**Micro servo for foam model aircraft: aileron position**

**Who and why**
- Builders and repairers of small radio-controlled foam aircraft need a light servo that turns an aileron to a commanded angle and holds it.
- Volume: 200,000 a year.

**Performance**
- Travel 180°. Even without power, the linkage must not turn more than 110° either side of neutral.
- 0.015 N m rated and 0.045 N m at stall, on 5 V.
- 750°/s running speed with the surface unloaded.
- 4 g class: at most 4.5 g without the lead.
- Must survive a blocked surface.

**Electrical**
- Supply 4.8 to 6 V. At most 0.75 W at rated load and 0.6 A at stall.
- Command: 0.5 to 2.5 ms pulse every 20 ms.
- Three-wire lead, at least 90 mm outside the case, for a three-way 1.25 mm header (Molex PicoBlade pattern).

**Fit in the aircraft**
- Foam pocket 20.5 × 8.8 mm, 16.5 mm deep below the mounting face. A lead channel 6 mm wide and 4 mm high leaves along the floor at the output end.
- Two fixing holes, 2.0 mm, 24 mm apart.
- Output axis on the long centreline, 5.6 mm from the holes' midpoint towards the lead.
- 28-tooth output spline, 3.8 mm over the tips. The aircraft kit holds a 1.7 mm horn screw.
- Pushrod wire 0.8 mm, with holes at 6.5, 9 and 11.5 mm radius. At neutral the arm stands 121° anticlockwise from the lead direction, seen from above.
- Nothing higher than 14 mm above the mounting face.

**Environment**
- Air to 45 °C inside foam; dust and grass, no immersion.

**Making**
- We are a small-mechanism maker with machining, presswork, gear cutting, metal casting, sintering, plastics moulding, printing and electronics assembly. Our suppliers cover motors, sensors, fasteners, cable and plating.

---

Positions: x runs from the middle of the case towards the lead, z upwards from the mounting face.

## What the aileron asks of the servo

At the outer pushrod hole, 0.015 N m is 0.015/0.0115 = 1.3 N, and stall is 3.9 N. If the controller fails to limit a 6 V supply, stall torque rises by a fifth. I size teeth, pins and stops for 0.056 N m.

The pocket fixes the plan size, so width is the scarce dimension. Depth is easier.

## Decisions

**1. Motor upright at one end, output at the other.** A 6 × 10 mm coreless motor stands at x = −6.1. Lying down it would free 4 mm of height that the pocket doesn't require, and it would need a crown or bevel gear. Upright, every mesh is a plain spur pair.

**2. Five meshes, 210:1.** The motor gives 0.37 mN m at stall on 5 V. At 90% per greased mesh, the output gets 0.37 × 210 × 0.9⁵ = 46 mN m. Its 30,000 rpm becomes 30,000 × 6/210 = 857°/s before friction.

Four equal meshes need about 3.8:1 each. At the same 4.5 mm centres, an 8:30 output pair leaves only 0.19 mm of side wall outside its running room. The chosen 8:22 pair, with the third wheel below it, leaves 0.38 mm.

**3. Fold the train over two axes.** In a straight row the centres add up to 3.3 + 3.9 + 3 × 4.5 = 20.7 mm, longer than the case. Instead the second and fourth gears share a pin at x = 1.1, and the third runs coaxially under the output at x = 5.6. The first gear has its own pin at x = −2.8. The wheels climb in steps with 0.3 mm between faces.

**4. The position sensor's shaft is also an axle.** A 5 kΩ potentiometer sits under the output. Its 1.4 mm brass shaft carries the third gear and steadies the output's lower end. A magnetic sensor would still need that axle. The shaft stays round for its first 1.7 mm inside the output gear, where it bends; its flat comes after that. Its 220° track covers the travel.

**5. Plastic gears, strongest at the output.** The four compound gears total about 130 mm³: 0.2 g in acetal, 1.1 g in brass. Brass would take the servo from 4.0 to 4.9 g, over the limit.

- Faces grow from 0.6 mm at the motor to 3.0 mm at the output, as torque grows.
- Output tooth force is 0.056/0.0033 = 17 N. With a form factor of about 0.45, the root sees 17/(3.0 × 0.3 × 0.45) = 42 MPa.
- With centres at their widest, I estimate 54 MPa at most in acetal, which yields near 65 at 23 °C, and 40 MPa in the third gear's PA6. Both weaken at 45 °C, so their hot strength must be worked out before release, and the faces widened if it falls short.
- The third gear has only 0.42 mm between bore and tooth root. Its pinion is 2.05 mm tall, and our moulding doesn't fill so long a thin wall in acetal, so it is PA6. Both gears that mesh with it are acetal.

**6. Hardened pins, held at both ends.** The pins are 0.6 mm. The longer one spans 7.2 mm between deck and cover, and I estimate just under 750 MPa of bending, so both are hardened 420 stainless. The cover grows a pad and a post over the pin ends; without them the long pin's socket would leave 0.05 mm of roof.

**7. Three case layers.** One deep tub can't take the motor from below and the gears from above. A loose gear plate would add its own error to the centres. So the middle case holds motor seat, potentiometer bore and both pin holes in one piece, with centres held to ±0.02 mm.

- The covers close it with two diagonal 1 × 17 mm screws; two pegs in the other corners locate the top cover.
- Only 0.43 mm separates the motor's mouth from the nearest screw hole. Our moulding fills ABS only from 0.9 mm, so the case is PA6.

**8. Pushes on the horn stay out of the potentiometer.** The output gear clears the shaft's tip and shoulder by 0.3 mm. A downward push goes through the third gear into a boss on the deck. The potentiometer body floats by 0.1 mm, is keyed by its notch and held by three hot-staked lugs.

**9. Stops outside the commanded travel.** A lug on the output gear meets two blocks under the tower roof at ±95°. They overlap by 1.04 × 0.45 mm at about 3 mm radius, so 19 N gives 40 MPa. With the output 0.1 mm down in its float, that becomes 52 MPa. Damp PA6 yields near 45, so lug and blocks need a taller overlap.

**10. Horn and spline.** The neutral angle of 121° isn't a whole number of 12.86° spline steps, so the spline is phased to put a tooth under the arm. The horn is PA6 and presses on 0.03 mm tight. The shaft has a pilot for the kit's screw.

**11. Electronics in the space left over.** An 11 × 6.1 mm board lies beside the motor and under the potentiometer. Its cut corner clears a screw column and prevents wrong fitting. Firmware holds the motor to 5 V and so far limits only a full stall. That would let a block just below its threshold keep nearly 1.25 W in the motor. So the firmware must also work out the heat from the motor's voltage and speed, and add up all that exceeds 0.2 W; this isn't in the design yet. At 0.53 J it is to cut the motor to 40% of its 5 V, until cooler running has paid the sum back: 1.25 W × 0.4² = 0.2 W. A full stall is cut after 0.53/(1.25 − 0.2) = 0.5 s, and more than about 0.018 N m can be held only briefly.

## Making 200,000 a year

- **Case, gears and horn:** injection moulded; the volume pays for hardened tools. Case walls have draft, and the middle case is cored from both ends.
- **Gear centres:** the pin holes and potentiometer bore stand on one tool plate.
- **Gears:** wire-eroded cavities, with three sunk gates under each wheel so that gate stubs can't rub.
- **Board:** two-layer FR4, all components to go on top; they aren't in the model yet, so their layout must be shown to fit.
- **Bought:** motor, potentiometer, pins, screws, wire, plug and contacts.

## Wires

Three 0.7 mm wires leave through a slot at floor level. A tongue on the middle case leaves them a 0.55 mm gap and so grips them. Five inner wires lie in loops, which let the board be soldered 10 mm outside its place.

## Assembly and service

1. Put the wired potentiometer into the middle case from below and stake it.
2. Press the pinion onto the motor, then the motor into its seat from below.
3. Press in both pins from above.
4. Fit the greased gears in order; press the output gear onto the potentiometer's flat.
5. Fit the top cover over shaft, pins and pegs.
6. Solder the lead and inner wires to the programmed board.
7. Lay board and lead in the bottom cover, close it and drive the screws from below.
8. Centre on a 1.5 ms pulse and press on the horn.

Removing two screws gives access to the board; it also frees the top cover, which must be held on meanwhile. The staked potentiometer isn't meant to be replaced.

## Check against the brief

| Target | Verdict |
|---|---|
| 180° travel, 110° limit | Angles met: ±90° commanded, stops at ±95°; the stops' overlap must grow |
| 0.015 N m rated | About 0.018 calculated at the 0.2 W heat limit with a cold winding; to be tested hot, with the real mesh losses |
| 0.045 N m stall | 0.046 calculated; mesh losses to be tested |
| 750°/s unloaded | 857°/s before friction; to be tested |
| 4.5 g | 4.0 g estimated; to be weighed |
| 0.75 W, 0.6 A | Met by calculation: 0.45 W; 0.3 A at stall on 6 V |
| 4.8 to 6 V, pulse command | Provided for; firmware to be tested |
| Blocked surface | Open: a full stall is cut to 0.2 W; the limit for partial blocks must be added to the firmware; both to be tested |
| Pocket | Met: 20.2 × 8.4 mm in 20.5 × 8.8, 15.0 mm deep with screw heads in 16.5 |
| Fixing holes, output axis, spline, pushrod holes | Met: 2.0 mm holes 24 mm apart; axis at 5.6 mm; 28 teeth, 3.8 mm over the tips; 1.0 mm holes at 6.5, 9 and 11.5 mm for the 0.8 mm wire |
| 14 mm above mounting face | Servo met: 12.7 mm; the kit screw's head has 1.6 mm of room, and its height must be asked of the buyer |
| Lead, plug and channel | Met: over 100 mm outside, for 90; three-way 1.25 mm PicoBlade plug; wires leave 12.9 to 13.6 mm below the mounting face, inside the channel's 12.5 to 16.5 |
| 45 °C and dust | Heat to be tested; lower seam has a lip, upper seam is flat, so keeping out dust and grass isn't shown and needs a test |
| 200,000 a year | Moulding suits it; tool capability to be proved |

Weak spots that remain:

- **Centres of ±0.02 mm** are tighter than ordinary moulding. Core pins will need correcting after first shots. Dry or damp air moves the centres by an estimated 0.015 mm more, which backlash and play must take up.
- **Free play at the horn** is about 2°. The output mesh and its bearings alone give (0.025 + 0.04 + 0.03)/3.3 = 1.6°. The buyer must say whether the aileron can take it.
- **Starting from rest,** 60° takes an estimated 0.1 s, longer than the running speed suggests.
- **The stops** fall short at a stall on an unlimited 6 V until their overlap grows; a crash blow is untested and must be tried before release.

Open points:

- **A partly blocked servo** must be run in foam at 45 °C before release, to prove the limit on average heat.

design.py (build123d, millimetres) builds the pieces and their assembly, and ends with product, the parts list, where each made piece names the folder of its shop programs. Its other words: bodies: what moves as one, the first standing still; joins: how the copies of a body hold; joints: a tree, each at 0 in the pose drawn; couples: gears, screws, belts and cables; cables: drawn only; order: each copy with the way it comes from, and how far; show: about six seconds of the product at work; stands: false if it is held, hung or bolted down; mounted: what a wall, door or bench holds; set: formed after fitting; part_of: the larger machine; yearly: how many are made in a year; spec: the ratings, loads, sizes and flows of such a product; drives: what moves each axis; tools: tool points with their payload; tolerances: datums, sizes and fits that matter, by piece. Part 1 of 2:

FILE: design.py
"""Sub-micro aileron servo of the 4 g class: coreless motor, five spur meshes, potentiometer and control board in a three-layer case."""

from math import acos, atan2, cos, degrees, pi, radians, sin, sqrt, tan

from build123d import *


# Case
LENGTH, WIDTH, CORNER_R = 20.2, 8.4, 0.8  # at the lower seam, where the case is widest
BOTTOM_H, MIDDLE_H, TOP_H = 6.1, 8.4, 4.7
DRAFT, BOTTOM_DRAFT = 0.5, 1
EDGE_R, BLEND_R, SEAM_R = 0.15, 0.2, 0.08
WALL, INSIDE_R = 0.9, 0.25
LIP_H, LIP_PLAY = 0.6, 0.1  # dust lip at the lower seam
MIDDLE_INSET = MIDDLE_H * tan(radians(DRAFT))

# Case screws
SCREW_X, SCREW_Y = 9.0, 3.05
SCREWS = [(-SCREW_X, -SCREW_Y), (SCREW_X, SCREW_Y)]  # diagonal
HEAD_D, HEAD_H, RELIEF_D, RELIEF_H = 1.7, 0.8, 2.3, 0.3
SCREW_D, SCREW_L, SCREW_PITCH = 1.0, 17, 0.35
CLEAR_D, PILOT_D, PILOT_DEPTH, COLUMN_R = 1.25, 0.8, 3.5, 1.15

# Two pegs in the other corners set the top cover on the middle case
PEGS = [(x, -y) for x, y in SCREWS]
PEG_D, PEG_H, PEG_LEAD_IN, PEG_SLOT = 0.9, 1.2, 0.35, 0.15

# Top cover
TOWER_D, TOWER_H, LOBE_D = 8.6, 3.0, 4.4
PAD_D, NIB_D, NIB_OFFSET, PAD_H = 2.0, 1.2, 1.3, 0.5
POST_D, POST_H, POST_DRAFT = 2.1, 1.15, 4
BEVEL = 1.0
LABEL_X, LABEL_L, LABEL_W, LABEL_DEPTH = -5.75, 5.1, 7.0, 0.3
EAR_T, EAR_SHOULDER, EAR_TIP, EAR_CORNER_R, EAR_HOLE_D, EAR_PITCH = 0.8, 11.8, 13.8, 0.4, 2.0, 24

# Gear meshes from the motor to the output, 210:1 in all: module, pinion teeth, wheel teeth, profile shift and addendum in modules, backlash
MESHES = [(0.15, 11, 33, 0.1, 1.05, 0.035), (0.15, 11, 41, 0.1, 1.05, 0.035), (0.25, 9, 27, 0.25, 0.95, 0.035), (0.25, 11, 25, 0.25, 1.0, 0.035), (0.3, 8, 22, 0.15, 0.95, 0.025)]
PRESSURE_ANGLE, ROOT_ROOM = 25, 0.05
AXIS_POSITION = 0.02  # the zone of each axis, so that the centres hold +-0.02: no mesh binds, and each keeps a contact ratio of 1.1
CENTRES = [module * (pinion + wheel) / 2 for module, pinion, wheel, *_ in MESHES]
OUTPUT_X = 5.6
MAIN_X = OUTPUT_X - CENTRES[4]
SECOND_X = MAIN_X - CENTRES[1]
MOTOR_X = SECOND_X - CENTRES[0]

# Gear chamber, with its levels from the upper seam
GEAR_FLOOR, DECK_UNDER = -1.7, -2.5
TOWER_ROOF_T = 0.6
ROOF, TOWER_ROOF = TOP_H - WALL, TOP_H + TOWER_H - TOWER_ROOF_T
END_PLAY, RUN_PLAY, TIP_ROOM, LEAD_IN = 0.05, 0.03, 0.2, 0.15
BORE_FIT = "H9"  # plus only, so the running play as drawn is the least
WHEEL_FACE = [0.6, 0.7, 0.9, 1.5, 3.0]  # roots at MOST_TORQUE: acetal 45 MPa, nylon 34; with the centres at their widest, 54 and 40
FIRST_WHEEL_Z, WHEEL_GAP, PINION_OVER = -1.45, 0.3, 0.1
WHEEL_Z = [FIRST_WHEEL_Z + sum(WHEEL_FACE[:stage]) + stage * WHEEL_GAP for stage in range(5)]  # undersides of the four compound gears and the output gear
WHEEL_TOP = [z + face for z, face in zip(WHEEL_Z, WHEEL_FACE)]
GEAR_TOP = [WHEEL_TOP[1] + PINION_OVER, WHEEL_Z[3] - END_PLAY, WHEEL_Z[4] - END_PLAY, WHEEL_TOP[4] + PINION_OVER]  # of the compound gears' pinions
GATE_RADII, GATE_WELL_D, GATE_WELL_DEPTH = [1.6, 1.9, 2.2, 2.0, 2.2], 0.9, 0.2  # three sunk gates under each wheel

# Gear pins, each trapped between a blind hole in the deck and a socket in the top cover
MAIN_PIN_D, MAIN_PIN_L, MAIN_PIN_Z = 0.6, 11, -3.4  # hardened: under 750 MPa of bending at MOST_TORQUE
SECOND_PIN_D, SECOND_PIN_L, SECOND_PIN_Z = 0.6, 7.5, -2.4
PIN_CHAMFER, PIN_BOSS_D, TOP_BOSS_D, HALF_BOSS_D, SOCKET_PLAY, SOCKET_SLOT, SOCKET_LEAD_IN = 0.1, 2.1, 1.5, 2.4, 0.03, 0.1, 0.25

# Interferences on diameter: of the ribs that crush, of those on the potentiometer's flat, and of the light fits
PRESS, KEY_PRESS, LIGHT_PRESS, SEAT_PLAY, SEAT_RIB_R, SOCKET_RIB_R = 0.1, 0.06, 0.03, 0.06, 0.25, 0.12

# Output shaft
SHAFT_D, BORE_PLAY = 3.9, 0.04
SPLINE_TEETH, SPLINE_TIP_D, SPLINE_ROOT_D, SPLINE_L, SPLINE_LEAD_IN = 28, 3.8, 3.45, 2.2, 0.3
COLLAR_D, SHAFT_PILOT_D, SHAFT_PILOT_DEPTH = 4.5, 1.4, 3.5  # the pilot takes the aircraft's 1.7 mm horn screw
TRAVEL, OVERTRAVEL, LUG_ANGLE, STOP_ANGLE = 90, 5, 28, 25  # travel to each side of neutral

# Horn
HORN_Z, HORN_ANGLE = 9.3, 121
HUB_D, HUB_H, HUB_DRAFT = 5.6, 3.4, 1
COUNTERBORE_D, COUNTERBORE_DEPTH, HUB_HOLE_D = 4.2, 0.3, 2.0
ARM_T, ARM_ROOT_W, ARM_TIP_W, ARM_BLEND_R, GUSSET = 0.95, 4.0, 3.2, 1.0, 0.45
ARM_HOLE_D, ARM_HOLES = 1.0, (6.5, 9.0, 11.5)

MOTOR_D, MOTOR_L, MOTOR_EDGE_R, MOTOR_SHAFT_D, MOTOR_SHAFT_OUT, MOTOR_SHAFT_IN = 6, 10, 0.4, 0.8, 2.0, 8
MOTOR_NOSE_D, MOTOR_NOSE_H, MOTOR_CAP_D, MOTOR_CAP_SUNK, MOTOR_LEAD_Y = 2.2, 0.1, 5, 0.4, 1.2
MOTOR_SEAT_L, MOTOR_MOUTH_D, SLEEVE_T, PINION_WAY_D = 5.5, 6.3, 0.9, 3.4
PINION_Z, PINION_L, PINION_HUB_D, PINION_HUB_H = DECK_UNDER + MOTOR_NOSE_H + END_PLAY, 1.75, 2.5, 0.65
KNURL_TEETH, KNURL_ROOT_D, KNURL_TIP_D, KNURL_L = 12, 0.76, 0.86, 0.55  # 0.81 on average, which stretches the hub by 1.3%

POT_D, POT_FLATS, POT_H, POT_BUSH_D, POT_BUSH_H, POT_BOSS_D, POT_TRACK = 6.4, 5.8, 2.6, 2.2, 0.25, 3.2, 220
POT_SHAFT_D, POT_SHAFT_IN, POT_END_PLAY = 1.4, 2, 0.15
POT_ROUND_L, POT_FLAT, POT_FLAT_L, POT_TIP_ROOM = 1.7, 1.1, 1.4, 0.3  # in the output gear: first the full round, which takes the bending, then the flat
POT_TAG_X, POT_TAG_PITCH, POT_TAG_W, POT_TAG_T, POT_TAG_L = 1.8, 1.3, 0.7, 0.2, 1.1
POT_FLOAT, POT_NOTCH_W, POT_NOTCH_DEPTH = 0.1, 0.8, 0.5
STAKE_ANGLES, STAKE_SPAN, STAKE_RADII, STAKE_T, STAKE_DEPTH = (140, 220, 320), 20, (2.85, 3.6, 4.0), 0.3, 0.48

# Lead and board, with heights from the underside of the case
WIRE_D = 0.7
LEAD_Z = WALL + WIRE_D / 2
SLOT_W, SLOT_FLARE, LEAD_GRIP = 2.2, 3.5, 0.15
BOARD_X0, BOARD_X1, BOARD_W, BOARD_T, BOARD_CUT, BOARD_PLAY = -2.2, 8.8, 6.1, 0.8, 1.8, 0.2
BOARD_Z = 2.3  # the lead passes under the solder joints
LEG_X, LEG_W, LEG_T, LEG_Y, LEG_TIP_H = 0.1, 1.4, 0.8, 2.75, 0.7
LEDGE_W, LEDGE_Y, RIB_T = 0.9, 2.6, 0.7
LEDGES_X = (BOARD_X0 - BOARD_PLAY + LEDGE_W / 2, LEG_X, 6.0)  # the first is joined to the board's end stop
STOP_T, STOP_LEAD_IN = 0.7, 0.35
LEAD_PAD_X, LEAD_PAD_PITCH = 5.75, 1.0

# The five inner wires lie in loops, which let the board be soldered 10 mm out of its place
INNER_WIRE_D, LOOP_R = 0.4, 1.2
MOTOR_HOLE_X, MOTOR_HOLE_Y, MOTOR_RISER_Y, MOTOR_LOOP_Z = -1.15, 2.05, 2.45, 5.0
POT_HOLE_X, POT_LOOP_X = OUTPUT_X + POT_TAG_X, 2.5

# Plug: 1.25 mm pitch, three ways, mates with a Molex PicoBlade header
PLUG_PITCH, PLUG_W, PLUG_T, PLUG_L = 1.25, 4.1, 2.1, 4.0
FLANGE_W, FLANGE_T, FLANGE_L, FLANGE_Y = 5.5, 3.0, 0.5, 0.2
BAND_T, BAND_L, KEY_W, KEY_H = 0.2, 0.8, 0.5, 0.5
SIDE_RIB_W, SIDE_RIB_H, SIDE_RIB_L = 0.7, 0.12, 3.6
LANCE_Z, LANCE_W, LANCE_L, LANCE_T = 1.5, 0.5, 1.3, 0.2
CONTACT_W, CONTACT_T, CONTACT_L, CONTACT_Z, CONTACT_SHEET, PIN_ENTRY = 0.85, 1.2, 3.0, 0.5, 0.15, 0.5

# The lead's middle wire, from the case through three coils to the plug; the wires lie side by side along RIBBON
COILS = [
    (14.4, -0.4, 1.0), (17.4, 0.1, 1.1), (19.9, 0.4, 2.8), (20.6, 0.3, 5.4), (19.8, -0.4, 8.0), (17.7, -1.5, 9.7), (15.7, -2.6, 9.2),
    (14.7, -3.3, 7.1), (16.1, -3.3, 4.3), (18.5, -3.0, 2.4), (21.3, -2.4, 1.6), (24.3, -1.9, 2.2), (25.8, -1.7, 4.5), (25.1, -2.4, 7.6),
    (22.7, -3.4, 10.0), (20.0, -4.6, 11.0), (17.9, -5.7, 10.1), (17.3, -6.2, 7.6), (19.2, -6.0, 4.7), (21.9, -5.5, 2.9), (24.7, -4.9, 2.4),
    (27.3, -4.4, 3.3), (28.2, -4.5, 5.5), (27.1, -5.2, 8.2), (24.8, -6.2, 10.2), (22.4, -7.3, 9.7), (21.6, -7.9, 7.7), (23.4, -7.6, 4.9),
    (26.8, -6.7, 3.5), (30.2, -5.7, 3.7), (33.3, -4.8, 5.6), (36.2, -4.0, 8.3), (38.1, -3.4, 10.7),
]
RIBBON = Vector(0.3, -1, 0)
PLUG = Location((39.2, -3.0, 12.1), (-38, 33, -73))

# Heights in the product, which stands on its screw heads
BASE = HEAD_H - RELIEF_H
SEAM = BASE + BOTTOM_H + MIDDLE_H
BOARD_TOP = BASE + BOARD_Z + BOARD_T
MOTOR_REAR = SEAM + DECK_UNDER - MOTOR_L
POT_TAG_END = SEAM + DECK_UNDER - POT_H - POT_TAG_L

ON_BASE = (Align.CENTER, Align.CENTER, Align.MIN)
HANGING = (Align.CENTER, Align.CENTER, Align.MAX)
UP, DOWN = [0, 0, 1], [0, 0, -1]


def level(z):
    return Plane.XY.offset(z)


def downward(z, x=0, y=0):
    """A plane that faces down, so that its y runs the other way."""
    return Plane((x, y, z), x_dir=(1, 0, 0), z_dir=DOWN)


def upright(x):
    """The plane of a profile that is revolved about the upright axis at x."""
    return Plane.XZ.shift_origin((x, 0, 0))


def polar(radius, angle):
    return radius * cos(radians(angle)), radius * sin(radians(angle))


def lean(height, angle=DRAFT):
    return height * tan(radians(angle))


def case_outline(inset=0.0, mode=Mode.ADD):
    return RectangleRounded(LENGTH - 2 * inset, WIDTH - 2 * inset, max(CORNER_R - inset, INSIDE_R + 0.15), mode=mode)


def sector(inner, outer, start, end):
    """A ring sector as a face."""
    middle = (start + end) / 2
    return Face(Wire([
        Edge.make_line(polar(inner, start), polar(outer, start)),
        Edge.make_three_point_arc(polar(outer, start), polar(outer, middle), polar(outer, end)),
        Edge.make_line(polar(outer, end), polar(inner, end)),
        Edge.make_three_point_arc(polar(inner, end), polar(inner, middle), polar(inner, start)),
    ]))


def tip_radius(module, teeth, shift, addendum):
    return module * (teeth / 2 + addendum + shift)


def involute_gear(module, teeth, shift, addendum, backlash=0.0):
    """A spur gear's section with rounded roots, and a tooth on +x."""
    alpha = radians(PRESSURE_ANGLE)
    base = module * teeth / 2 * cos(alpha)
    tip, root = tip_radius(module, teeth, shift, addendum), module * (teeth / 2 - addendum + shift) - ROOT_ROOM
    foot = max(base, root + 0.22 * module)

    def half_angle(radius):
        roll = acos(min(base / radius, 1))
        return degrees((pi / 2 + 2 * shift * tan(alpha) - backlash / module) / teeth + tan(alpha) - alpha - tan(roll) + roll)

    flank = [(radius, half_angle(radius)) for radius in (foot, 0.6 * foot + 0.4 * tip, tip)]
    pitch, edges = 360 / teeth, []
    for at in (k * pitch for k in range(teeth)):
        rising = [polar(radius, at - half) for radius, half in flank]
        falling = [polar(radius, at + half) for radius, half in reversed(flank)]
        edges += [Edge.make_three_point_arc(*rising),
                  Edge.make_three_point_arc(rising[-1], polar(tip, at), falling[0]),
                  Edge.make_three_point_arc(*falling),
                  Edge.make_three_point_arc(falling[-1], polar(root, at + pitch / 2), polar(foot, at + pitch - flank[0][1]))]
    return Face(Wire(edges))


def pinion_section(mesh):
    module, teeth, _, shift, addendum, _ = MESHES[mesh]
    return involute_gear(module, teeth, shift, addendum)


def wheel_section(mesh):
    module, _, teeth, shift, addendum, backlash = MESHES[mesh]
    return involute_gear(module, teeth, -shift, addendum, backlash)


def pinion_radius(mesh):
    module, teeth, _, shift, addendum, _ = MESHES[mesh]
    return tip_radius(module, teeth, shift, addendum)


def wheel_radius(mesh):
    module, _, teeth, shift, addendum, _ = MESHES[mesh]
    return tip_radius(module, teeth, -shift, addendum)


def gate_places(mesh):
    return [polar(GATE_RADII[mesh], angle) for angle in (60, 180, 300)]


def serration(teeth, root_d, tip_d):
    """The section of a spline or straight knurl, with a tooth on +x."""
    tooth = ((root_d / 2, -0.4), (tip_d / 2, -0.1), (tip_d / 2, 0.1), (root_d / 2, 0.4))
    return Face(Wire.make_polygon([polar(radius, (k + part) * 360 / teeth) for k in range(teeth) for radius, part in tooth]))


def flatted_circle(diameter, across):
    """A D section with its flat toward +x."""
    flat = across - diameter / 2
    half = sqrt(diameter**2 / 4 - flat**2)
    return Face(Wire([Edge.make_three_point_arc((flat, half), (-diameter / 2, 0), (flat, -half)), Edge.make_line((flat, -half), (flat, half))]))


def slot_outline(floor, play=0.0):
    """The lead slot as seen along x, from its floor up to the lower seam."""
    depth = BOTTOM_H - WALL
    foot, mouth = SLOT_W / 2 - play, SLOT_W / 2 - play + lean(depth, SLOT_FLARE)
    return Face(Wire.make_polygon([(-foot, floor), (foot, floor), (mouth, floor + depth), (-mouth, floor + depth)]))


def make_bottom_cover():
    """Origin: the middle of its underside."""
    depth = BOTTOM_H - WALL
    with BuildPart() as cover:
        with BuildSketch(downward(BOTTOM_H)):
            case_outline()
        extrude(amount=BOTTOM_H, taper=BOTTOM_DRAFT)
        fillet(cover.edges().group_by(Axis.Z)[0], EDGE_R)

        # Room for the board and the rebate for the dust lip, less a column at each screw
        with BuildPart(mode=Mode.SUBTRACT) as room:
            with BuildSketch(downward(BOTTOM_H)):
                case_outline(WALL)
            extrude(amount=depth, taper=DRAFT)
            fillet(room.edges().group_by(Axis.Z)[0], INSIDE_R)
            with BuildSketch(level(BOTTOM_H)):
                case_outline((WALL - LIP_PLAY) / 2)
                with Locations(*SCREWS):
                    Rectangle(2 * COLUMN_R + 0.2, 2 * COLUMN_R + 0.2, mode=Mode.SUBTRACT)
            extrude(amount=-LIP_H - 2 * END_PLAY)
            with Locations(*[(x, y, WALL) for x, y in SCREWS]):
                Cone(COLUMN_R, COLUMN_R - lean(depth), depth, align=ON_BASE, mode=Mode.SUBTRACT)

        # Room round the motor's can
        with Locations((MOTOR_X, 0, WALL)):
            Cone(MOTOR_MOUTH_D / 2 - lean(depth), MOTOR_MOUTH_D / 2, depth, align=ON_BASE, mode=Mode.SUBTRACT)

        # Ledges under the board's long edges
        with Locations(*[(x, side * (LEDGE_Y + WALL / 2), WALL) for x in LEDGES_X for side in (-1, 1)]):
            Box(LEDGE_W, WALL, BOARD_Z - WALL, align=ON_BASE)

        # Stops for the board's end, with a lead-in
        with BuildPart() as stops:
            with GridLocations(0, 2 * LEDGE_Y + WALL, 1, 2), Locations((BOARD_X0 - BOARD_PLAY, 0, WALL)):
                Box(STOP_T, WALL, BOARD_Z + BOARD_T + STOP_LEAD_IN - WALL, align=(Align.MAX, Align.CENTER, Align.MIN))
            chamfer(stops.edges().group_by(Axis.Z)[-1].group_by(Axis.X)[-1], STOP_LEAD_IN)

        # Rib that backs the motor's rim
        with Locations((MOTOR_X - MOTOR_D / 3, 0, WALL)):
            Box(MOTOR_X - MOTOR_D / 3 + (LENGTH - WALL) / 2, RIB_T, MOTOR_REAR - BASE - 3 * END_PLAY - WALL, align=(Align.MAX, Align.CENTER, Align.MIN))

        # Slot for the lead
        with BuildSketch(Plane.YZ.offset(LENGTH / 2)):
            add(slot_outline(WALL))
        extrude(amount=-2 * WALL, mode=Mode.SUBTRACT)

        # Corner reliefs for the screw heads, and the screw holes
        for x, y in SCREWS:
            with Locations(Location((x, y), (0, 0, 0 if x > 0 else 180))):
                Cone(RELIEF_D / 2 + RELIEF_H, RELIEF_D / 2, RELIEF_H, align=ON_BASE, mode=Mode.SUBTRACT)
                Box(RELIEF_D, RELIEF_D, RELIEF_H, align=Align.MIN, mode=Mode.SUBTRACT)
                Cone(CLEAR_D / 2 - lean(BOTTOM_H), CLEAR_D / 2, BOTTOM_H, align=ON_BASE, mode=Mode.SUBTRACT)
    return cover.part


def make_middle_case(staked=True):
    """Origin: the middle of the upper seam. It is moulded plain, and staked once the potentiometer is in."""
    depth = MIDDLE_H + DECK_UNDER
    with BuildPart() as case:
        with BuildSketch(level(-MIDDLE_H)):
            case_outline()
        extrude(amount=MIDDLE_H, taper=DRAFT)
        fillet(case.edges().group_by(Axis.Z)[-1], SEAM_R)

        # Sunk gear floor, less a column in each corner
        with BuildPart(mode=Mode.SUBTRACT) as well:
            with BuildSketch(level(GEAR_FLOOR)):
                case_outline(MIDDLE_INSET + WALL)
            extrude(amount=-GEAR_FLOOR)
            fillet(well.edges().group_by(Axis.Z)[0], INSIDE_R)
            with Locations(*SCREWS, *PEGS):
                Cylinder(COLUMN_R, TOP_H, mode=Mode.SUBTRACT)

        # Boss that bears the potentiometer's shaft and, through the third gear, any push on the output
        with Locations((OUTPUT_X, 0, GEAR_FLOOR)):
            Cylinder(POT_BOSS_D / 2, WHEEL_Z[2] - END_PLAY - GEAR_FLOOR, align=ON_BASE)

        # Room round the second gear's wheel
        with Locations((MAIN_X, 0, WHEEL_Z[1] - WHEEL_GAP)):
            Cylinder(wheel_radius(1) + TIP_ROOM, TOP_H, align=ON_BASE, mode=Mode.SUBTRACT)

        # Pegs for the top cover
        with Locations(*PEGS):
            Cylinder(PEG_D / 2, PEG_H - PEG_LEAD_IN, align=ON_BASE)
            with Locations((0, 0, PEG_H)):
                Cone(PEG_D / 2, PEG_D / 4, PEG_LEAD_IN, align=HANGING)

        # Room under the deck, less the motor sleeve, a screw column and two ribs
        with BuildPart(mode=Mode.SUBTRACT) as room:
            with BuildSketch(level(-MIDDLE_H)):
                case_outline(WALL)
            extrude(amount=depth, taper=DRAFT)
            fillet(room.edges().group_by(Axis.Z)[-1], INSIDE_R)
            with BuildSketch(downward(DECK_UNDER)):
                with Locations((MOTOR_X + MOTOR_D / 3, 0)):
                    Rectangle(LENGTH, LENGTH, align=(Align.MAX, Align.CENTER))
                with Locations((LEG_X, -LEG_Y - LEG_T / 2), (LEG_X, LEG_Y + LEG_T / 2)):
                    Rectangle(LEG_W + 2 * lean(depth), 2 * LEG_T + 2 * lean(depth))
            extrude(amount=depth, taper=DRAFT, mode=Mode.SUBTRACT)
            for x, y, radius in ((MOTOR_X, 0, MOTOR_D / 2 + SLEEVE_T), (*SCREWS[1], COLUMN_R)):
                with Locations((x, y, -MIDDLE_H)):
                    Cone(radius, radius + lean(depth), depth, align=ON_BASE, mode=Mode.SUBTRACT)

        # Dust lip that enters the bottom cover
        with BuildSketch(level(-MIDDLE_H)):
            case_outline((WALL + LIP_PLAY) / 2)
            case_outline(WALL, Mode.SUBTRACT)
            with Locations(*SCREWS):
                Rectangle(2 * COLUMN_R + 0.4, 2 * COLUMN_R + 0.4, mode=Mode.SUBTRACT)
        extrude(amount=-LIP_H)

        # The ribs run on as legs that hold the board on its ledges; their tips crush, so that the seam still shuts
        leg_l = BOTTOM_H - BOARD_Z - BOARD_T - LEG_TIP_H
        with BuildSketch(downward(-MIDDLE_H)):
            with Locations((LEG_X, -LEG_Y), (LEG_X, LEG_Y)):
                Rectangle(LEG_W, LEG_T)
        extrude(amount=leg_l, taper=DRAFT)
        with Locations((LEG_X, -LEG_Y, -MIDDLE_H - leg_l), (LEG_X, LEG_Y, -MIDDLE_H - leg_l)):
            Cone(LEG_T / 8, 0.4 * LEG_T, LEG_TIP_H + PRESS / 2, align=HANGING)

        # Webs that join the legs to the dust lip
        with BuildSketch(downward(-MIDDLE_H)):
            with Locations((LEG_X, -LEG_Y - LEG_T / 2), (LEG_X, LEG_Y + LEG_T / 2)):
                Rectangle(LEG_W, LEG_T)
        extrude(amount=LIP_H, taper=DRAFT)

        # Tongue that shuts the lead slot and grips the lead
        with BuildPart():
            with BuildSketch(downward(-MIDDLE_H, (LENGTH - WALL) / 2)):
                Rectangle(WALL, 2 * SLOT_W)
            extrude(amount=BOTTOM_H - WALL - WIRE_D + LEAD_GRIP, taper=BOTTOM_DRAFT)
            with BuildSketch(Plane.YZ):
                add(slot_outline(WALL - BOTTOM_H - MIDDLE_H, LIP_PLAY))
            extrude(amount=LENGTH, mode=Mode.INTERSECT)

        # Potentiometer pocket: the body floats in it and is centred by its shaft alone; a key in its notch keeps it from turning
        with BuildSketch(level(DECK_UNDER)):
            with Locations((OUTPUT_X, 0)):
                Circle(STAKE_RADII[-1])
                Rectangle(WIDTH, WIDTH, align=(Align.MIN, Align.CENTER))
            case_outline(WALL / 2, Mode.INTERSECT)
        extrude(amount=-POT_H)
        with BuildSketch(downward(DECK_UNDER, OUTPUT_X)):
            Circle(POT_D / 2 + POT_FLOAT)
            Rectangle(2 * POT_D, POT_FLATS + 2 * POT_FLOAT, mode=Mode.INTERSECT)
            with Locations((POT_D / 2 + POT_FLOAT, 0)):
                RectangleRounded(2 * POT_NOTCH_DEPTH, POT_NOTCH_W + LIGHT_PRESS, LEAD_IN, mode=Mode.SUBTRACT)
        extrude(amount=POT_H, mode=Mode.SUBTRACT)

        # Three lugs that a hot punch pushes from the pocket's rim over the potentiometer's back
        if staked:
            lug_r, punch_r, rim_r = STAKE_RADII
            for inner, outer, amount, mode in ((lug_r, punch_r, -STAKE_T, Mode.ADD), (punch_r, rim_r, STAKE_DEPTH, Mode.SUBTRACT)):
                with BuildSketch(level(DECK_UNDER - POT_H)):
                    with Locations((OUTPUT_X, 0)):
                        add([sector(inner, outer, angle - STAKE_SPAN / 2, angle + STAKE_SPAN / 2) for angle in STAKE_ANGLES])
                extrude(amount=amount, dir=UP, mode=mode)

        # Motor seat with its lead-in, and the way for the pinion; the seat has draft, the four crush ribs that grip have none
        seat_r = (MOTOR_D + SEAT_PLAY) / 2
        with BuildSketch(upright(MOTOR_X)):
            Polygon((0, -MIDDLE_H - LIP_H), (MOTOR_MOUTH_D / 2, -MIDDLE_H - LIP_H), (MOTOR_MOUTH_D / 2, -MIDDLE_H), (seat_r + lean(MOTOR_SEAT_L), DECK_UNDER - MOTOR_SEAT_L),
                    (seat_r, DECK_UNDER - INSIDE_R), (seat_r - INSIDE_R, DECK_UNDER), (PINION_WAY_D / 2, DECK_UNDER), (PINION_WAY_D / 2, GEAR_FLOOR), (0, GEAR_FLOOR), align=None)
        revolve(axis=Axis((MOTOR_X, 0, 0), UP), mode=Mode.SUBTRACT)
        with Locations((MOTOR_X, 0, DECK_UNDER)):
            with PolarLocations((MOTOR_D - PRESS) / 2 + SEAT_RIB_R, 4, 45):
                Cylinder(SEAT_RIB_R, MOTOR_SEAT_L, align=HANGING)

        # Bosses on which the first two gears run
        for x, wheel_z in zip((SECOND_X, MAIN_X), WHEEL_Z):
            with Locations((x, 0, GEAR_FLOOR)):
                Cylinder(PIN_BOSS_D / 2, wheel_z - END_PLAY - GEAR_FLOOR, align=ON_BASE)
        with Locations((MAIN_X, 0, DECK_UNDER)):
            Cylinder(PIN_BOSS_D / 2, DECK_UNDER - MAIN_PIN_Z + RIB_T, align=HANGING)

        # Pin holes with three lands each, the way for the potentiometer's shaft, and the screw holes
        for x, pin_d, pin_z, wheel_z in ((SECOND_X, SECOND_PIN_D, SECOND_PIN_Z, WHEEL_Z[0]), (MAIN_X, MAIN_PIN_D, MAIN_PIN_Z, WHEEL_Z[1])):
            with BuildSketch(downward(wheel_z - END_PLAY, x)):
                Circle((pin_d + SOCKET_PLAY) / 2)
                RegularPolygon((pin_d - LIGHT_PRESS) / 2, 3, major_radius=False, mode=Mode.INTERSECT)
            extrude(amount=wheel_z - END_PLAY - pin_z, mode=Mode.SUBTRACT)
            with Locations((x, 0, wheel_z - END_PLAY)):
                Cone(pin_d / 2 - END_PLAY, pin_d / 2 + PIN_CHAMFER, LEAD_IN, align=HANGING, mode=Mode.SUBTRACT)
        with Locations((OUTPUT_X, 0, DECK_UNDER)):
            Cylinder((POT_SHAFT_D + RUN_PLAY) / 2, WHEEL_Z[2] - DECK_UNDER, align=ON_BASE, mode=Mode.SUBTRACT)
            Cone(POT_BUSH_D / 2 + 2 * POT_FLOAT, POT_BUSH_D / 2 + POT_FLOAT, POT_BUSH_H + 2 * END_PLAY, align=ON_BASE, mode=Mode.SUBTRACT)
        with Locations(*SCREWS):
            Cone(CLEAR_D / 2, CLEAR_D / 2 - lean(MIDDLE_H), MIDDLE_H, align=HANGING, mode=Mode.SUBTRACT)
    return case.part


def make_top_cover():
    """Origin: the middle of its rim."""
    tower_top = TOP_H + TOWER_H
    end, half_width = MIDDLE_INSET - LENGTH / 2, WIDTH / 2 - MIDDLE_INSET
    first_top, fourth_top = (GEAR_TOP[stage] + END_PLAY for stage in (0, 3))
    with BuildPart() as cover:
        # Deck with the bevel at the motor end
        with BuildSketch():
            case_outline(MIDDLE_INSET)
        extrude(amount=TOP_H, taper=DRAFT)
        with BuildSketch(Plane.XZ):
            Polygon((end - BEVEL, TOP_H - 2 * BEVEL), (end + 2 * BEVEL, TOP_H + BEVEL), (end - BEVEL, TOP_H + BEVEL), align=None)
        extrude(amount=WIDTH, both=True, mode=Mode.SUBTRACT)
        fillet([edge for edge in cover.edges() if edge.bounding_box().min.Z > TOP_H / 2], EDGE_R)

        # Tower and lobe, blended into the deck; the side faces run on up the tower as flats
        with BuildPart():
            for x, radius in ((OUTPUT_X, TOWER_D / 2), (MAIN_X, LOBE_D / 2)):
                skirt = radius + BLEND_R + 0.01
                with BuildSketch(upright(x)) as profile:
                    Polygon((0, ROOF), (skirt, ROOF), (skirt, TOP_H), (radius, TOP_H), (radius - lean(TOWER_H), tower_top), (0, tower_top), align=None)
                    fillet(profile.vertices().filter_by_position(Axis.X, radius - lean(2 * TOWER_H), radius + lean(TOWER_H) / 4), BLEND_R)
                revolve(axis=Axis((x, 0, 0), UP))
            with BuildPart(mode=Mode.INTERSECT) as sides:
                with BuildSketch():
                    Rectangle(2 * LENGTH, 2 * half_width)
                extrude(amount=tower_top, taper=DRAFT)
                fillet(sides.edges().filter_by(Axis.X).group_by(Axis.Z)[-1], EDGE_R)
            with BuildSketch():
                case_outline(MIDDLE_INSET)
            extrude(amount=tower_top + PAD_H, taper=DRAFT, mode=Mode.INTERSECT)

        # Label recess
        with BuildSketch(downward(TOP_H, LABEL_X)):
            RectangleRounded(LABEL_L, LABEL_W, LABEL_DEPTH)
        extrude(amount=LABEL_DEPTH, mode=Mode.SUBTRACT)

        # Post over the second pin
        with BuildPart() as post:
            with Locations((SECOND_X, 0, TOP_H - LABEL_DEPTH)):
                Cone(POST_D / 2, POST_D / 2 - lean(POST_H + LABEL_DEPTH, POST_DRAFT), POST_H + LABEL_DEPTH, align=ON_BASE)
            fillet(post.edges().group_by(Axis.Z)[-1], 2 * EDGE_R)

        # Pad over the main pin, and the nib beside it
        with BuildSketch(level(tower_top)):
            with Locations((MAIN_X, 0)):
                Circle(PAD_D / 2)
            with Locations((MAIN_X - NIB_OFFSET, 0)):
                Circle(NIB_D / 2)
        extrude(amount=PAD_H)
        fillet(cover.edges().group_by(Axis.Z)[-1], EDGE_R)

        # Mounting ears
        with BuildPart() as ears:
            with BuildSketch() as plan:
                with BuildLine():
                    for side in (-1, 1):
                        Line((-EAR_SHOULDER, side * half_width), (EAR_SHOULDER, side * half_width))
                        ThreePointArc((side * EAR_SHOULDER, -half_width), (side * EAR_TIP, 0), (side * EAR_SHOULDER, half_width))
                make_face()
                fillet(plan.vertices(), EAR_CORNER_R)
            extrude(amount=EAR_T, taper=DRAFT)
            fillet(ears.edges().group_by(Axis.Z)[-1], EDGE_R)
            with GridLocations(EAR_PITCH, 0, 2, 1):
                Hole(EAR_HOLE_D / 2)

        # Blend from each ear up the end wall
        for side in (-1, 1):
            root = side * (-end - lean(EAR_T))
            with BuildPart():
                with Locations((root, 0, EAR_T)):
                    Box(2 * BLEND_R, 2 * (half_width - CORNER_R), 2 * BLEND_R)
                with Locations((root + side * BLEND_R, 0, EAR_T + BLEND_R)):
                    Cylinder(BLEND_R, WIDTH, rotation=(90, 0, 0), mode=Mode.SUBTRACT)

        # Gear chamber, less a boss in each corner and a thicker roof under the label
        with BuildPart(mode=Mode.SUBTRACT) as room:
            with BuildSketch():
                case_outline(MIDDLE_INSET + WALL)
            extrude(amount=ROOF, taper=DRAFT)
            fillet(room.edges().group_by(Axis.Z)[-1], INSIDE_R)
            with Locations(*SCREWS, *PEGS):
                Cone(COLUMN_R - lean(ROOF), COLUMN_R, ROOF, align=ON_BASE, mode=Mode.SUBTRACT)
            with Locations((SECOND_X, 0, ROOF)):
                Box(LENGTH, WIDTH, LABEL_DEPTH, align=(Align.MAX, Align.CENTER, Align.MAX), mode=Mode.SUBTRACT)

        # Pockets round the large wheels and the last pinion
        for x, radius, height in ((MAIN_X, wheel_radius(3), ROOF), (OUTPUT_X, wheel_radius(2), TOWER_ROOF), (MAIN_X, pinion_radius(4), TOWER_ROOF)):
            with BuildPart(mode=Mode.SUBTRACT) as pocket:
                with Locations((x, 0)):
                    Cone(radius + TIP_ROOM, radius + TIP_ROOM - lean(height), height, align=ON_BASE)
                fillet(pocket.edges().group_by(Axis.Z)[-1], BLEND_R)

        # Bosses that limit the end float of the first and fourth gears; the first is halved to clear the fourth's wheel
        with BuildSketch(level(first_top)):
            with Locations((SECOND_X, 0)):
                Circle(HALF_BOSS_D / 2)
                Rectangle(HALF_BOSS_D, HALF_BOSS_D, align=(Align.MAX, Align.CENTER), mode=Mode.INTERSECT)
        extrude(amount=ROOF - first_top)
        with Locations((MAIN_X, 0, fourth_top)):
            Cylinder(TOP_BOSS_D / 2, TOWER_ROOF - fourth_top, align=ON_BASE)

        # Travel stops under the tower's roof
        stop = TRAVEL + OVERTRAVEL + LUG_ANGLE / 2
        stop_z = WHEEL_TOP[4] + 3 * END_PLAY
        with BuildSketch(level(stop_z)):
            with Locations((OUTPUT_X, 0)):
                for start in (stop, -stop - STOP_ANGLE):
                    add(sector(COLLAR_D / 2 + TIP_ROOM, wheel_radius(4) + 2 * TIP_ROOM, start, start + STOP_ANGLE))
        extrude(amount=TOWER_ROOF - stop_z, dir=UP)

        # Output bore
        with Locations((OUTPUT_X, 0, tower_top)):
            Hole((SHAFT_D + BORE_PLAY) / 2, TOWER_ROOF_T)

        # Round socket for the main pin
        with Locations(downward(fourth_top, MAIN_X)):
            CounterSinkHole((MAIN_PIN_D + SOCKET_PLAY) / 2, MAIN_PIN_D / 2 + LEAD_IN, MAIN_PIN_Z + MAIN_PIN_L + END_PLAY - fourth_top, 60)

        # Short slot for the second pin, with half a funnel at the foot of the half boss and the other half in the roof
        with BuildSketch():
            with Locations((SECOND_X, 0)):
                SlotCenterToCenter(SOCKET_SLOT, SECOND_PIN_D + SOCKET_PLAY)
        extrude(amount=SECOND_PIN_Z + SECOND_PIN_L + END_PLAY, mode=Mode.SUBTRACT)
        for z, side in ((first_top, -1), (ROOF, 1)):
            with BuildPart(mode=Mode.SUBTRACT):
                with Locations((SECOND_X, 0, z)):
                    Cone(SECOND_PIN_D / 2 + SOCKET_LEAD_IN, SECOND_PIN_D / 2, 2 * SOCKET_LEAD_IN, align=ON_BASE)
                with Locations((SECOND_X + side * HALF_BOSS_D / 2, 0, z)):
                    Box(HALF_BOSS_D, HALF_BOSS_D, HALF_BOSS_D, mode=Mode.INTERSECT)

        # Sockets for the pegs: a round one beside the output, and a slot that points at it; they core the bosses
        with BuildSketch():
            with Locations(PEGS[1]):
                Circle((PEG_D + SOCKET_PLAY) / 2)
            with Locations(PEGS[0]):
                SlotCenterToCenter(PEG_SLOT, PEG_D + SOCKET_PLAY, rotation=-degrees(atan2(SCREW_Y, SCREW_X)))
        extrude(amount=PILOT_DEPTH, mode=Mode.SUBTRACT)

        # Screw pilots
        with Locations(*[downward(0, x, y) for x, y in SCREWS]):
            CounterSinkHole(PILOT_D / 2, PILOT_D / 2 + LEAD_IN, PILOT_DEPTH, 60)
    return cover.part


def compound_gear(stage, axle_d):
    """Origin: the middle of its underside."""
    with BuildPart() as gear:
        # The wheel of one mesh under the pinion of the next
        extrude(wheel_section(stage), WHEEL_FACE[stage], dir=UP)
        extrude(pinion_section(stage + 1), GEAR_TOP[stage] - WHEEL_Z[stage], dir=UP)
        with Locations(downward(0)):
            CounterSinkHole((axle_d + RUN_PLAY) / 2, axle_d / 2 + LEAD_IN, counter_sink_angle=60)
        with Locations(*gate_places(stage)):
            Cylinder(GATE_WELL_D / 2, GATE_WELL_DEPTH, align=ON_BASE, mode=Mode.SUBTRACT)
    return gear.part


def make_first_gear():
    return compound_gear(0, SECOND_PIN_D)


def make_second_gear():
    return compound_gear(1, MAIN_PIN_D)


def make_third_gear():
    return compound_gear(2, POT_SHAFT_D)


def make_fourth_gear():
    return compound_gear(3, MAIN_PIN_D)


def make_output_gear():
    """Origin: the middle of its underside; the stop lug is on +x."""
    collar_top = TOWER_ROOF - END_PLAY - WHEEL_Z[4]
    spline_z = HORN_Z - WHEEL_Z[4]
    top = spline_z + SPLINE_L
    socket_d = POT_SHAFT_D + SOCKET_PLAY
    with BuildPart() as gear:
        Cylinder(SHAFT_D / 2, spline_z, align=ON_BASE)
        chamfer(gear.edges().group_by(Axis.Z)[-1], PIN_CHAMFER)

        # Wheel, thrust collar, and the stop lug, which is rooted in the teeth that never mesh
        extrude(wheel_section(4), WHEEL_FACE[4], dir=UP)
        Cylinder(COLLAR_D / 2, collar_top, align=ON_BASE)
        extrude(sector(SHAFT_D / 2, wheel_radius(4) - END_PLAY, -LUG_ANGLE / 2, LUG_ANGLE / 2), collar_top, dir=UP)

        # The 28-tooth sub-micro servo spline, with a tooth under the horn's arm, and its lead-in
        with BuildPart():
            with BuildSketch(level(spline_z)):
                add(serration(SPLINE_TEETH, SPLINE_ROOT_D, SPLINE_TIP_D), rotation=HORN_ANGLE)
            extrude(amount=SPLINE_L)
            with BuildSketch(Plane.XZ):
                Polygon((SHAFT_D / 2 - SPLINE_LEAD_IN, top), (SHAFT_D / 2, top - SPLINE_LEAD_IN), (SHAFT_D / 2, top), align=None)
            revolve(axis=Axis.Z, mode=Mode.SUBTRACT)

        # Pilot for a horn screw
        with Locations((0, 0, top)):
            CounterSinkHole(SHAFT_PILOT_D / 2, SHAFT_PILOT_D / 2 + LEAD_IN, SHAFT_PILOT_DEPTH, 90)

        # Socket for the potentiometer's shaft: round with three centring ribs, then a D with two crush ribs on its flat. It clears the shaft's
        # shoulder and tip, so that a push on the horn goes by the underside into the third gear and the deck
        with BuildSketch() as pilot:
            Circle(socket_d / 2)
            with PolarLocations((POT_SHAFT_D - LIGHT_PRESS) / 2 + SOCKET_RIB_R, 3):
                Circle(SOCKET_RIB_R, mode=Mode.SUBTRACT)
        extrude(amount=POT_ROUND_L + POT_TIP_ROOM, mode=Mode.SUBTRACT)
        with BuildSketch():
            add(flatted_circle(socket_d, POT_FLAT + SOCKET_PLAY))
            add(pilot.sketch, mode=Mode.INTERSECT)
            with Locations(*[(POT_FLAT - POT_SHAFT_D / 2 - KEY_PRESS + SOCKET_RIB_R, side * POT_SHAFT_D / 4) for side in (-1, 1)]):
                Circle(SOCKET_RIB_R, mode=Mode.SUBTRACT)
        extrude(amount=POT_ROUND_L + POT_FLAT_L + POT_TIP_ROOM, dir=UP, mode=Mode.SUBTRACT)
        Cone(POT_SHAFT_D / 2 + LEAD_IN, POT_SHAFT_D / 2 - LEAD_IN, 3 * LEAD_IN, align=ON_BASE, mode=Mode.SUBTRACT)

        # Gate wells
        with Locations(*gate_places(4)):
            Cylinder(GATE_WELL_D / 2, GATE_WELL_DEPTH, align=ON_BASE, mode=Mode.SUBTRACT)
    return gear.part


def make_horn():
    """Origin: the middle of the hub's underside; the arm lies along +x."""
    under_arm = HUB_H - ARM_T
    with BuildPart() as horn:
        with BuildSketch(level(under_arm)) as plan:
            Polygon((0, -ARM_ROOT_W / 2), (ARM_HOLES[-1], -ARM_TIP_W / 2), (ARM_HOLES[-1], ARM_TIP_W / 2), (0, ARM_ROOT_W / 2), align=None)
            with Locations((ARM_HOLES[-1], 0)):
                Circle(ARM_TIP_W / 2)
            Circle(HUB_D / 2)
            fillet(plan.vertices().filter_by_position(Axis.X, HUB_D / 4, HUB_D / 2), ARM_BLEND_R)
        extrude(amount=ARM_T)
        Cone(HUB_D / 2 - lean(under_arm, HUB_DRAFT), HUB_D / 2, under_arm, align=ON_BASE)
        fillet(horn.edges().group_by(Axis.Z)[0], BLEND_R)

        # Gusset between arm and hub
        with BuildPart():
            with Locations((0, 0, under_arm)):
                Cone(HUB_D / 2 - GUSSET, HUB_D / 2 + GUSSET, 2 * GUSSET, align=HANGING)
            Box(HUB_D, (ARM_ROOT_W + ARM_TIP_W) / 2, HUB_H, align=(Align.MIN, Align.CENTER, Align.MIN), mode=Mode.INTERSECT)

        with Locations((0, 0, HUB_H)):
            CounterBoreHole(HUB_HOLE_D / 2, COUNTERBORE_D / 2, COUNTERBORE_DEPTH)
        with Locations(*[(radius, 0, HUB_H) for radius in ARM_HOLES]):
            Hole(ARM_HOLE_D / 2)

        # Splined socket with its lead-in; it goes on and off with 10 to 25 N
        extrude(serration(SPLINE_TEETH, SPLINE_ROOT_D - LIGHT_PRESS, SPLINE_TIP_D - LIGHT_PRESS), SPLINE_L, dir=UP, mode=Mode.SUBTRACT)
        Cone(SHAFT_D / 2, SHAFT_D / 2 - SPLINE_LEAD_IN, SPLINE_LEAD_IN, align=ON_BASE, mode=Mode.SUBTRACT)
    return horn.part


def make_motor_pinion():
    """Origin: the middle of its underside."""
    with BuildPart() as pinion:
        # Teeth on a hub that grips the shaft's knurl; the bore has the plain shaft's size, so the thin wall under the teeth isn't stretched
        extrude(pinion_section(0), PINION_L, dir=UP)
        Cylinder(PINION_HUB_D / 2, PINION_HUB_H, align=ON_BASE)
        with Locations(downward(0)):
            CounterSinkHole(MOTOR_SHAFT_D / 2, (MOTOR_SHAFT_D + LEAD_IN) / 2, counter_sink_angle=60)
    return pinion.part


def board_outline():
    half = BOARD_W / 2
    return [(BOARD_X0, -half), (BOARD_X1, -half), (BOARD_X1, half - BOARD_CUT), (BOARD_X1 - BOARD_CUT, half), (BOARD_X0, half)]


def make_control_board():
    """Origin: on its underside, under the middle of the case."""
    with BuildPart() as board:
        # The cut corner clears a screw column and lets the board in one way only
        with BuildSketch():
            Polygon(*board_outline(), align=None)
        extrude(amount=BOARD_T)
    return board.part


def make_motor_can():
    """Origin: the middle of its front face."""
    with BuildPart() as can:
        # Drawn can with its bearing nose and sunk brush cap
        Cylinder(MOTOR_D / 2, MOTOR_L, align=HANGING)
        fillet(can.edges().group_by(Axis.Z)[-1], MOTOR_EDGE_R)
        Cylinder(MOTOR_NOSE_D / 2, MOTOR_NOSE_H, align=ON_BASE)
        with Locations(downward(-MOTOR_L)):
            Hole(MOTOR_CAP_D / 2, MOTOR_CAP_SUNK)
        with Locations((0, 0, MOTOR_NOSE_H)):
            Hole((MOTOR_SHAFT_D + SOCKET_PLAY) / 2, MOTOR_NOSE_H + MOTOR_SHAFT_IN + END_PLAY)
    return can.part


def make_motor_shaft():
    with BuildPart() as shaft:
        with BuildSketch(level(-MOTOR_SHAFT_IN)):
            Circle(MOTOR_SHAFT_D / 2)
        extrude(amount=MOTOR_SHAFT_IN + MOTOR_SHAFT_OUT)
        chamfer(shaft.edges().group_by(Axis.Z)[-1], MOTOR_SHAFT_D / 8)

        # Straight knurl, rolled in within the pinion's hub
        knurl_z = PINION_Z - DECK_UNDER + END_PLAY
        with Locations((0, 0, knurl_z)):
            Cylinder(MOTOR_SHAFT_D, KNURL_L, align=ON_BASE, mode=Mode.SUBTRACT)
        with BuildSketch(level(knurl_z)):
            add(serration(KNURL_TEETH, KNURL_ROOT_D, KNURL_TIP_D))
        extrude(amount=KNURL_L, dir=UP)
    return shaft.part

def make_potentiometer_body():
    """Origin: the middle of the face under its bush."""
    with BuildPart() as body:
        # Flatted body with its notch, its bush and three solder tags
        with BuildSketch():
            Circle(POT_D / 2)
            Rectangle(POT_D, POT_FLATS, mode=Mode.INTERSECT)
        extrude(amount=-POT_H)
        fillet(body.edges().filter_by(Axis.Z), 4 * LEAD_IN)
        chamfer(body.edges().group_by(Axis.Z)[-1], 2 * LEAD_IN)
        with Locations((POT_D / 2, 0)):
            Box(2 * POT_NOTCH_DEPTH, POT_NOTCH_W, POT_H, align=HANGING, mode=Mode.SUBTRACT)
        Cylinder(POT_BUSH_D / 2, POT_BUSH_H, align=ON_BASE)
        with Locations((0, 0, POT_BUSH_H)):
            Hole((POT_SHAFT_D + SOCKET_PLAY) / 2, POT_BUSH_H + POT_SHAFT_IN + POT_END_PLAY)
        with Locations((POT_TAG_X, 0, -POT_H)):
            with GridLocations(0, POT_TAG_PITCH, 1, 3):
                Box(POT_TAG_T, POT_TAG_W, POT_TAG_L, align=HANGING)
    return body.part


def make_potentiometer_shaft():
    flat_z = WHEEL_Z[4] + POT_ROUND_L - DECK_UNDER
    with BuildPart() as shaft:
        with BuildSketch(level(-POT_SHAFT_IN)):
            Circle(POT_SHAFT_D / 2)
        extrude(amount=POT_SHAFT_IN + flat_z + POT_FLAT_L)
        with Locations((POT_FLAT - POT_SHAFT_D / 2, 0, flat_z)):
            Box(POT_SHAFT_D, POT_SHAFT_D, POT_FLAT_L, align=(Align.MIN, Align.CENTER, Align.MIN), mode=Mode.SUBTRACT)
        chamfer(shaft.edges().group_by(Axis.Z)[-1], LEAD_IN)
    return shaft.part


def gear_pin(diameter, length):
    with BuildPart() as pin:
        Cylinder(diameter / 2, length, align=ON_BASE)
        chamfer(pin.edges().filter_by(GeomType.CIRCLE), PIN_CHAMFER)
    return pin.part


def make_main_pin():
    return gear_pin(MAIN_PIN_D, MAIN_PIN_L)


def make_second_pin():
    return gear_pin(SECOND_PIN_D, SECOND_PIN_L)


def make_case_screw():
    """Origin: the middle of the face under its head."""
    with BuildPart() as screw:
        Cylinder(HEAD_D / 2, HEAD_H, align=ON_BASE)
        fillet(screw.edges().group_by(Axis.Z)[-1], HEAD_H / 2)
        fillet(screw.edges().group_by(Axis.Z)[0], HEAD_H / 10)
        Cylinder(SCREW_D / 2, SCREW_L, align=HANGING)
        chamfer(screw.edges().group_by(Axis.Z)[0], SCREW_D / 5)

        # Cross recess PH000
        for plane in (Plane.XZ, Plane.YZ):
            with BuildSketch(plane):
                Polygon((-HEAD_D / 12, HEAD_H / 3), (HEAD_D / 12, HEAD_H / 3), (HEAD_D / 3, HEAD_H), (-HEAD_D / 3, HEAD_H), align=None)
            extrude(amount=SCREW_D / 8, both=True, mode=Mode.SUBTRACT)
    return screw.part


def make_plug_housing():
    """Origin: the middle of the face where the wires enter."""
    with BuildPart() as housing:
        Box(PLUG_W, PLUG_T, PLUG_L, align=ON_BASE)
        with Locations(*[(side * (PLUG_W - KEY_W) / 2, (PLUG_T + KEY_H) / 2) for side in (-1, 1)]):
            Box(KEY_W, KEY_H, PLUG_L, align=ON_BASE)  # keying ribs
        chamfer(housing.edges().group_by(Axis.Z)[-1], LEAD_IN)
        with Locations((0, FLANGE_Y)):
            Box(FLANGE_W, FLANGE_T, FLANGE_L, align=ON_BASE)
        with Locations((0, -(PLUG_T + BAND_T) / 2, FLANGE_L)):
            Box(PLUG_W, BAND_T, BAND_L, align=ON_BASE)
        with GridLocations(PLUG_W + SIDE_RIB_H, 0, 2, 1):
            Box(SIDE_RIB_H, SIDE_RIB_W, SIDE_RIB_L, align=ON_BASE)  # friction ribs

        # Three cavities, each with its pin entry and a lance in its window
        with GridLocations(PLUG_PITCH, 0, 3, 1):
            Box(CONTACT_W, CONTACT_T, CONTACT_Z + CONTACT_L, align=ON_BASE, mode=Mode.SUBTRACT)
            Box(PIN_ENTRY, PIN_ENTRY, PLUG_L, align=ON_BASE, mode=Mode.SUBTRACT)
            with Locations((0, (LANCE_T - PLUG_T) / 2, LANCE_Z)):
                Box(CONTACT_W, LANCE_T, LANCE_L + LANCE_W, align=ON_BASE, mode=Mode.SUBTRACT)
                Box(LANCE_W, LANCE_T, LANCE_L, align=ON_BASE)
    return housing.part


def make_plug_contact():
    with BuildPart() as contact:
        # A crimp barrel behind a box socket
        Box(CONTACT_W, CONTACT_T, CONTACT_L, align=ON_BASE)
        with Locations((0, 0, CONTACT_L)):
            Box(CONTACT_W - 2 * CONTACT_SHEET, CONTACT_T - 2 * CONTACT_SHEET, CONTACT_L / 2, align=HANGING, mode=Mode.SUBTRACT)
    return contact.part


def meshed(wheel_angle, mesh, toward):
    """The angle at which a mesh's pinion fits its wheel; toward is the direction from the wheel to the pinion."""
    _, pinion, wheel, *_ = MESHES[mesh]
    return (toward + 180 + 180 / pinion - (wheel_angle - toward) * wheel / pinion) % (360 / pinion)


def lead_wire(way):
    """One wire of the lead from its pad to its contact: way is 1 for ground, 0 for supply and -1 for signal."""
    z = BASE + LEAD_Z
    points = [["case", [LEAD_PAD_X, -way * LEAD_PAD_PITCH, BASE + BOARD_Z - WIRE_D / 2], [1, 0, 0]],
              ["case", [BOARD_X1 - WIRE_D / 2, -way * WIRE_D, z], [1, 0, 0]],
              ["case", [LENGTH / 2 + WIRE_D, -way * WIRE_D, z], [1, 0, 0]]]
    path = [Vector(LENGTH / 2, 0, z), *map(Vector, COILS), PLUG.position]
    for before, here, after in zip(path, path[1:], path[2:]):
        heading = ((here - before).normalized() + (after - here).normalized()).normalized()
        across = (RIBBON - heading * RIBBON.dot(heading)).normalized()
        points.append(["case", list(here + across * way * WIRE_D), list(heading)])
    contact = Plane(PLUG * Location((way * PLUG_PITCH, 0, CONTACT_Z)))
    return [*points, ["case", list(contact.origin), list(contact.z_dir)]]


def motor_wire(side):
    """A flying lead, 12 long: out under the motor's rim, up beside the can and over into its hole."""
    cap, hole = Vector(MOTOR_X, side * MOTOR_LEAD_Y, MOTOR_REAR + MOTOR_CAP_SUNK), Vector(MOTOR_HOLE_X, side * MOTOR_HOLE_Y, BOARD_TOP)
    riser = Vector(MOTOR_HOLE_X - 2 * LOOP_R, side * MOTOR_RISER_Y, cap.Z)
    crest = Vector((riser.X + hole.X) / 2, (riser.Y + hole.Y) / 2, MOTOR_LOOP_Z + LOOP_R)
    out, over, drop = (riser - cap).normalized(), Vector(hole.X - riser.X, hole.Y - riser.Y).normalized(), Vector(DOWN) * LOOP_R
    way = [(cap, DOWN), (cap + out * LOOP_R + drop, out), (riser - out * LOOP_R + drop, out), (riser, UP),
           ((riser.X, riser.Y, MOTOR_LOOP_Z), UP), (crest, over), ((hole.X, hole.Y, MOTOR_LOOP_Z), DOWN), (hole, DOWN)]
    return [["case", list(at), list(heading)] for at, heading in way]


def potentiometer_wire(way):
    """A wire, 15 long, that lies in a flat loop between its tag and its hole."""
    upper, lower, bend_x = POT_TAG_END - LOOP_R, POT_TAG_END - 3 * LOOP_R, POT_HOLE_X - LOOP_R
    back, forth = [-1, 0, 0], [1, 0, 0]
    loop = [(POT_HOLE_X, POT_TAG_END, DOWN), (bend_x, upper, back), (POT_LOOP_X, upper, back), (POT_LOOP_X - LOOP_R, upper - LOOP_R, DOWN),
            (POT_LOOP_X, lower, forth), (bend_x, lower, forth), (POT_HOLE_X, BOARD_TOP, DOWN)]
    return [["case", [x, way * POT_TAG_PITCH, z], heading] for x, z, heading in loop]


# Angles of the train at neutral, worked back from the output
FOURTH_ANGLE = meshed(0, 4, 180)
THIRD_ANGLE = meshed(FOURTH_ANGLE, 3, 0)
SECOND_ANGLE = meshed(THIRD_ANGLE, 2, 180)
FIRST_ANGLE = meshed(SECOND_ANGLE, 1, 180)
PINION_ANGLE = meshed(FIRST_ANGLE, 0, 180)

if __name__ == "__main__":
    screw, contact = make_case_screw(), make_plug_contact()
    assembly = Compound(children=[
        Location((0, 0, SEAM)) * make_middle_case(),  # Middle case-1
        Location((0, 0, SEAM)) * make_top_cover(),  # Top cover-1
        Location((0, 0, BASE)) * make_bottom_cover(),  # Bottom cover-1
        *[Location((x, y, HEAD_H), (180, 0, 0)) * screw for x, y in SCREWS],  # Case screw
        Location((MAIN_X, 0, SEAM + MAIN_PIN_Z)) * make_main_pin(),  # Main pin-1
        Location((SECOND_X, 0, SEAM + SECOND_PIN_Z)) * make_second_pin(),  # Second pin-1
        Location((MOTOR_X, 0, SEAM + DECK_UNDER)) * make_motor_can(),  # Motor can-1
        Location((MOTOR_X, 0, SEAM + DECK_UNDER)) * make_motor_shaft(),  # Motor shaft-1
        Location((MOTOR_X, 0, SEAM + PINION_Z), (0, 0, PINION_ANGLE)) * make_motor_pinion(),  # Motor pinion-1
        Location((SECOND_X, 0, SEAM + WHEEL_Z[0]), (0, 0, FIRST_ANGLE)) * make_first_gear(),  # First gear-1
        Location((MAIN_X, 0, SEAM + WHEEL_Z[1]), (0, 0, SECOND_ANGLE)) * make_second_gear(),  # Second gear-1
        Location((OUTPUT_X, 0, SEAM + WHEEL_Z[2]), (0, 0, THIRD_ANGLE)) * make_third_gear(),  # Third gear-1
        Location((MAIN_X, 0, SEAM + WHEEL_Z[3]), (0, 0, FOURTH_ANGLE)) * make_fourth_gear(),  # Fourth gear-1
        Location((OUTPUT_X, 0, SEAM + WHEEL_Z[4])) * make_output_gear(),  # Output gear-1
        Location((OUTPUT_X, 0, SEAM + HORN_Z), (0, 0, HORN_ANGLE)) * make_horn(),  # Horn-1
        Location((OUTPUT_X, 0, SEAM + DECK_UNDER)) * make_potentiometer_body(),  # Potentiometer body-1
        Location((OUTPUT_X, 0, SEAM + DECK_UNDER)) * make_potentiometer_shaft(),  # Potentiometer shaft-1
        Location((0, 0, BASE + BOARD_Z)) * make_control_board(),  # Control board-1
        PLUG * make_plug_housing(),  # Plug housing-1
        *[PLUG * Location((way * PLUG_PITCH, 0, CONTACT_Z)) * contact for way in (-1, 0, 1)],  # Plug contact
    ])

MOTOR = "coreless motor 6 x 10 with flying leads, knurled shaft 0.8, 5 V, 20 ohm, 30000 rpm, at stall 0.25 A and 0.37 mN m"
POTENTIOMETER = f"servo potentiometer {POT_D} mm, 5k linear, {POT_TRACK} degrees, brass D shaft {POT_SHAFT_D}, end play {POT_END_PLAY}"
PLUG_UNIT = "plug 1.25 mm pitch, 3 ways, 1 A, keyed, with crimp contacts (Molex PicoBlade 51021-0300)"
STALL_TORQUE = 0.045  # N m at 5 V: 0.37 mN m through 210:1, at 90% for each greased mesh with its bore
MOST_TORQUE = 0.056  # N m at stall on 6 V
PUSHROD_HOLE = list(Vector(OUTPUT_X, 0, SEAM + HORN_Z + HUB_H - ARM_T / 2) + Vector(polar(ARM_HOLES[-1], HORN_ANGLE)))

# The train from the motor to the output: body, its gear, and where its axis stands
TRAIN = [("rotor", "Motor pinion-1", MOTOR_X), ("first gear", "First gear-1", SECOND_X), ("second gear", "Second gear-1", MAIN_X),
         ("third gear", "Third gear-1", OUTPUT_X), ("fourth gear", "Fourth gear-1", MAIN_X), ("output", "Output gear-1", OUTPUT_X)]

product = {
    "name": "Sub-micro RC aileron servo, 4 g class",
    "yearly": 200000,
    "part_of": "radio-controlled model aircraft",
    "stands": False,
    "mounted": ["Top cover-1"],
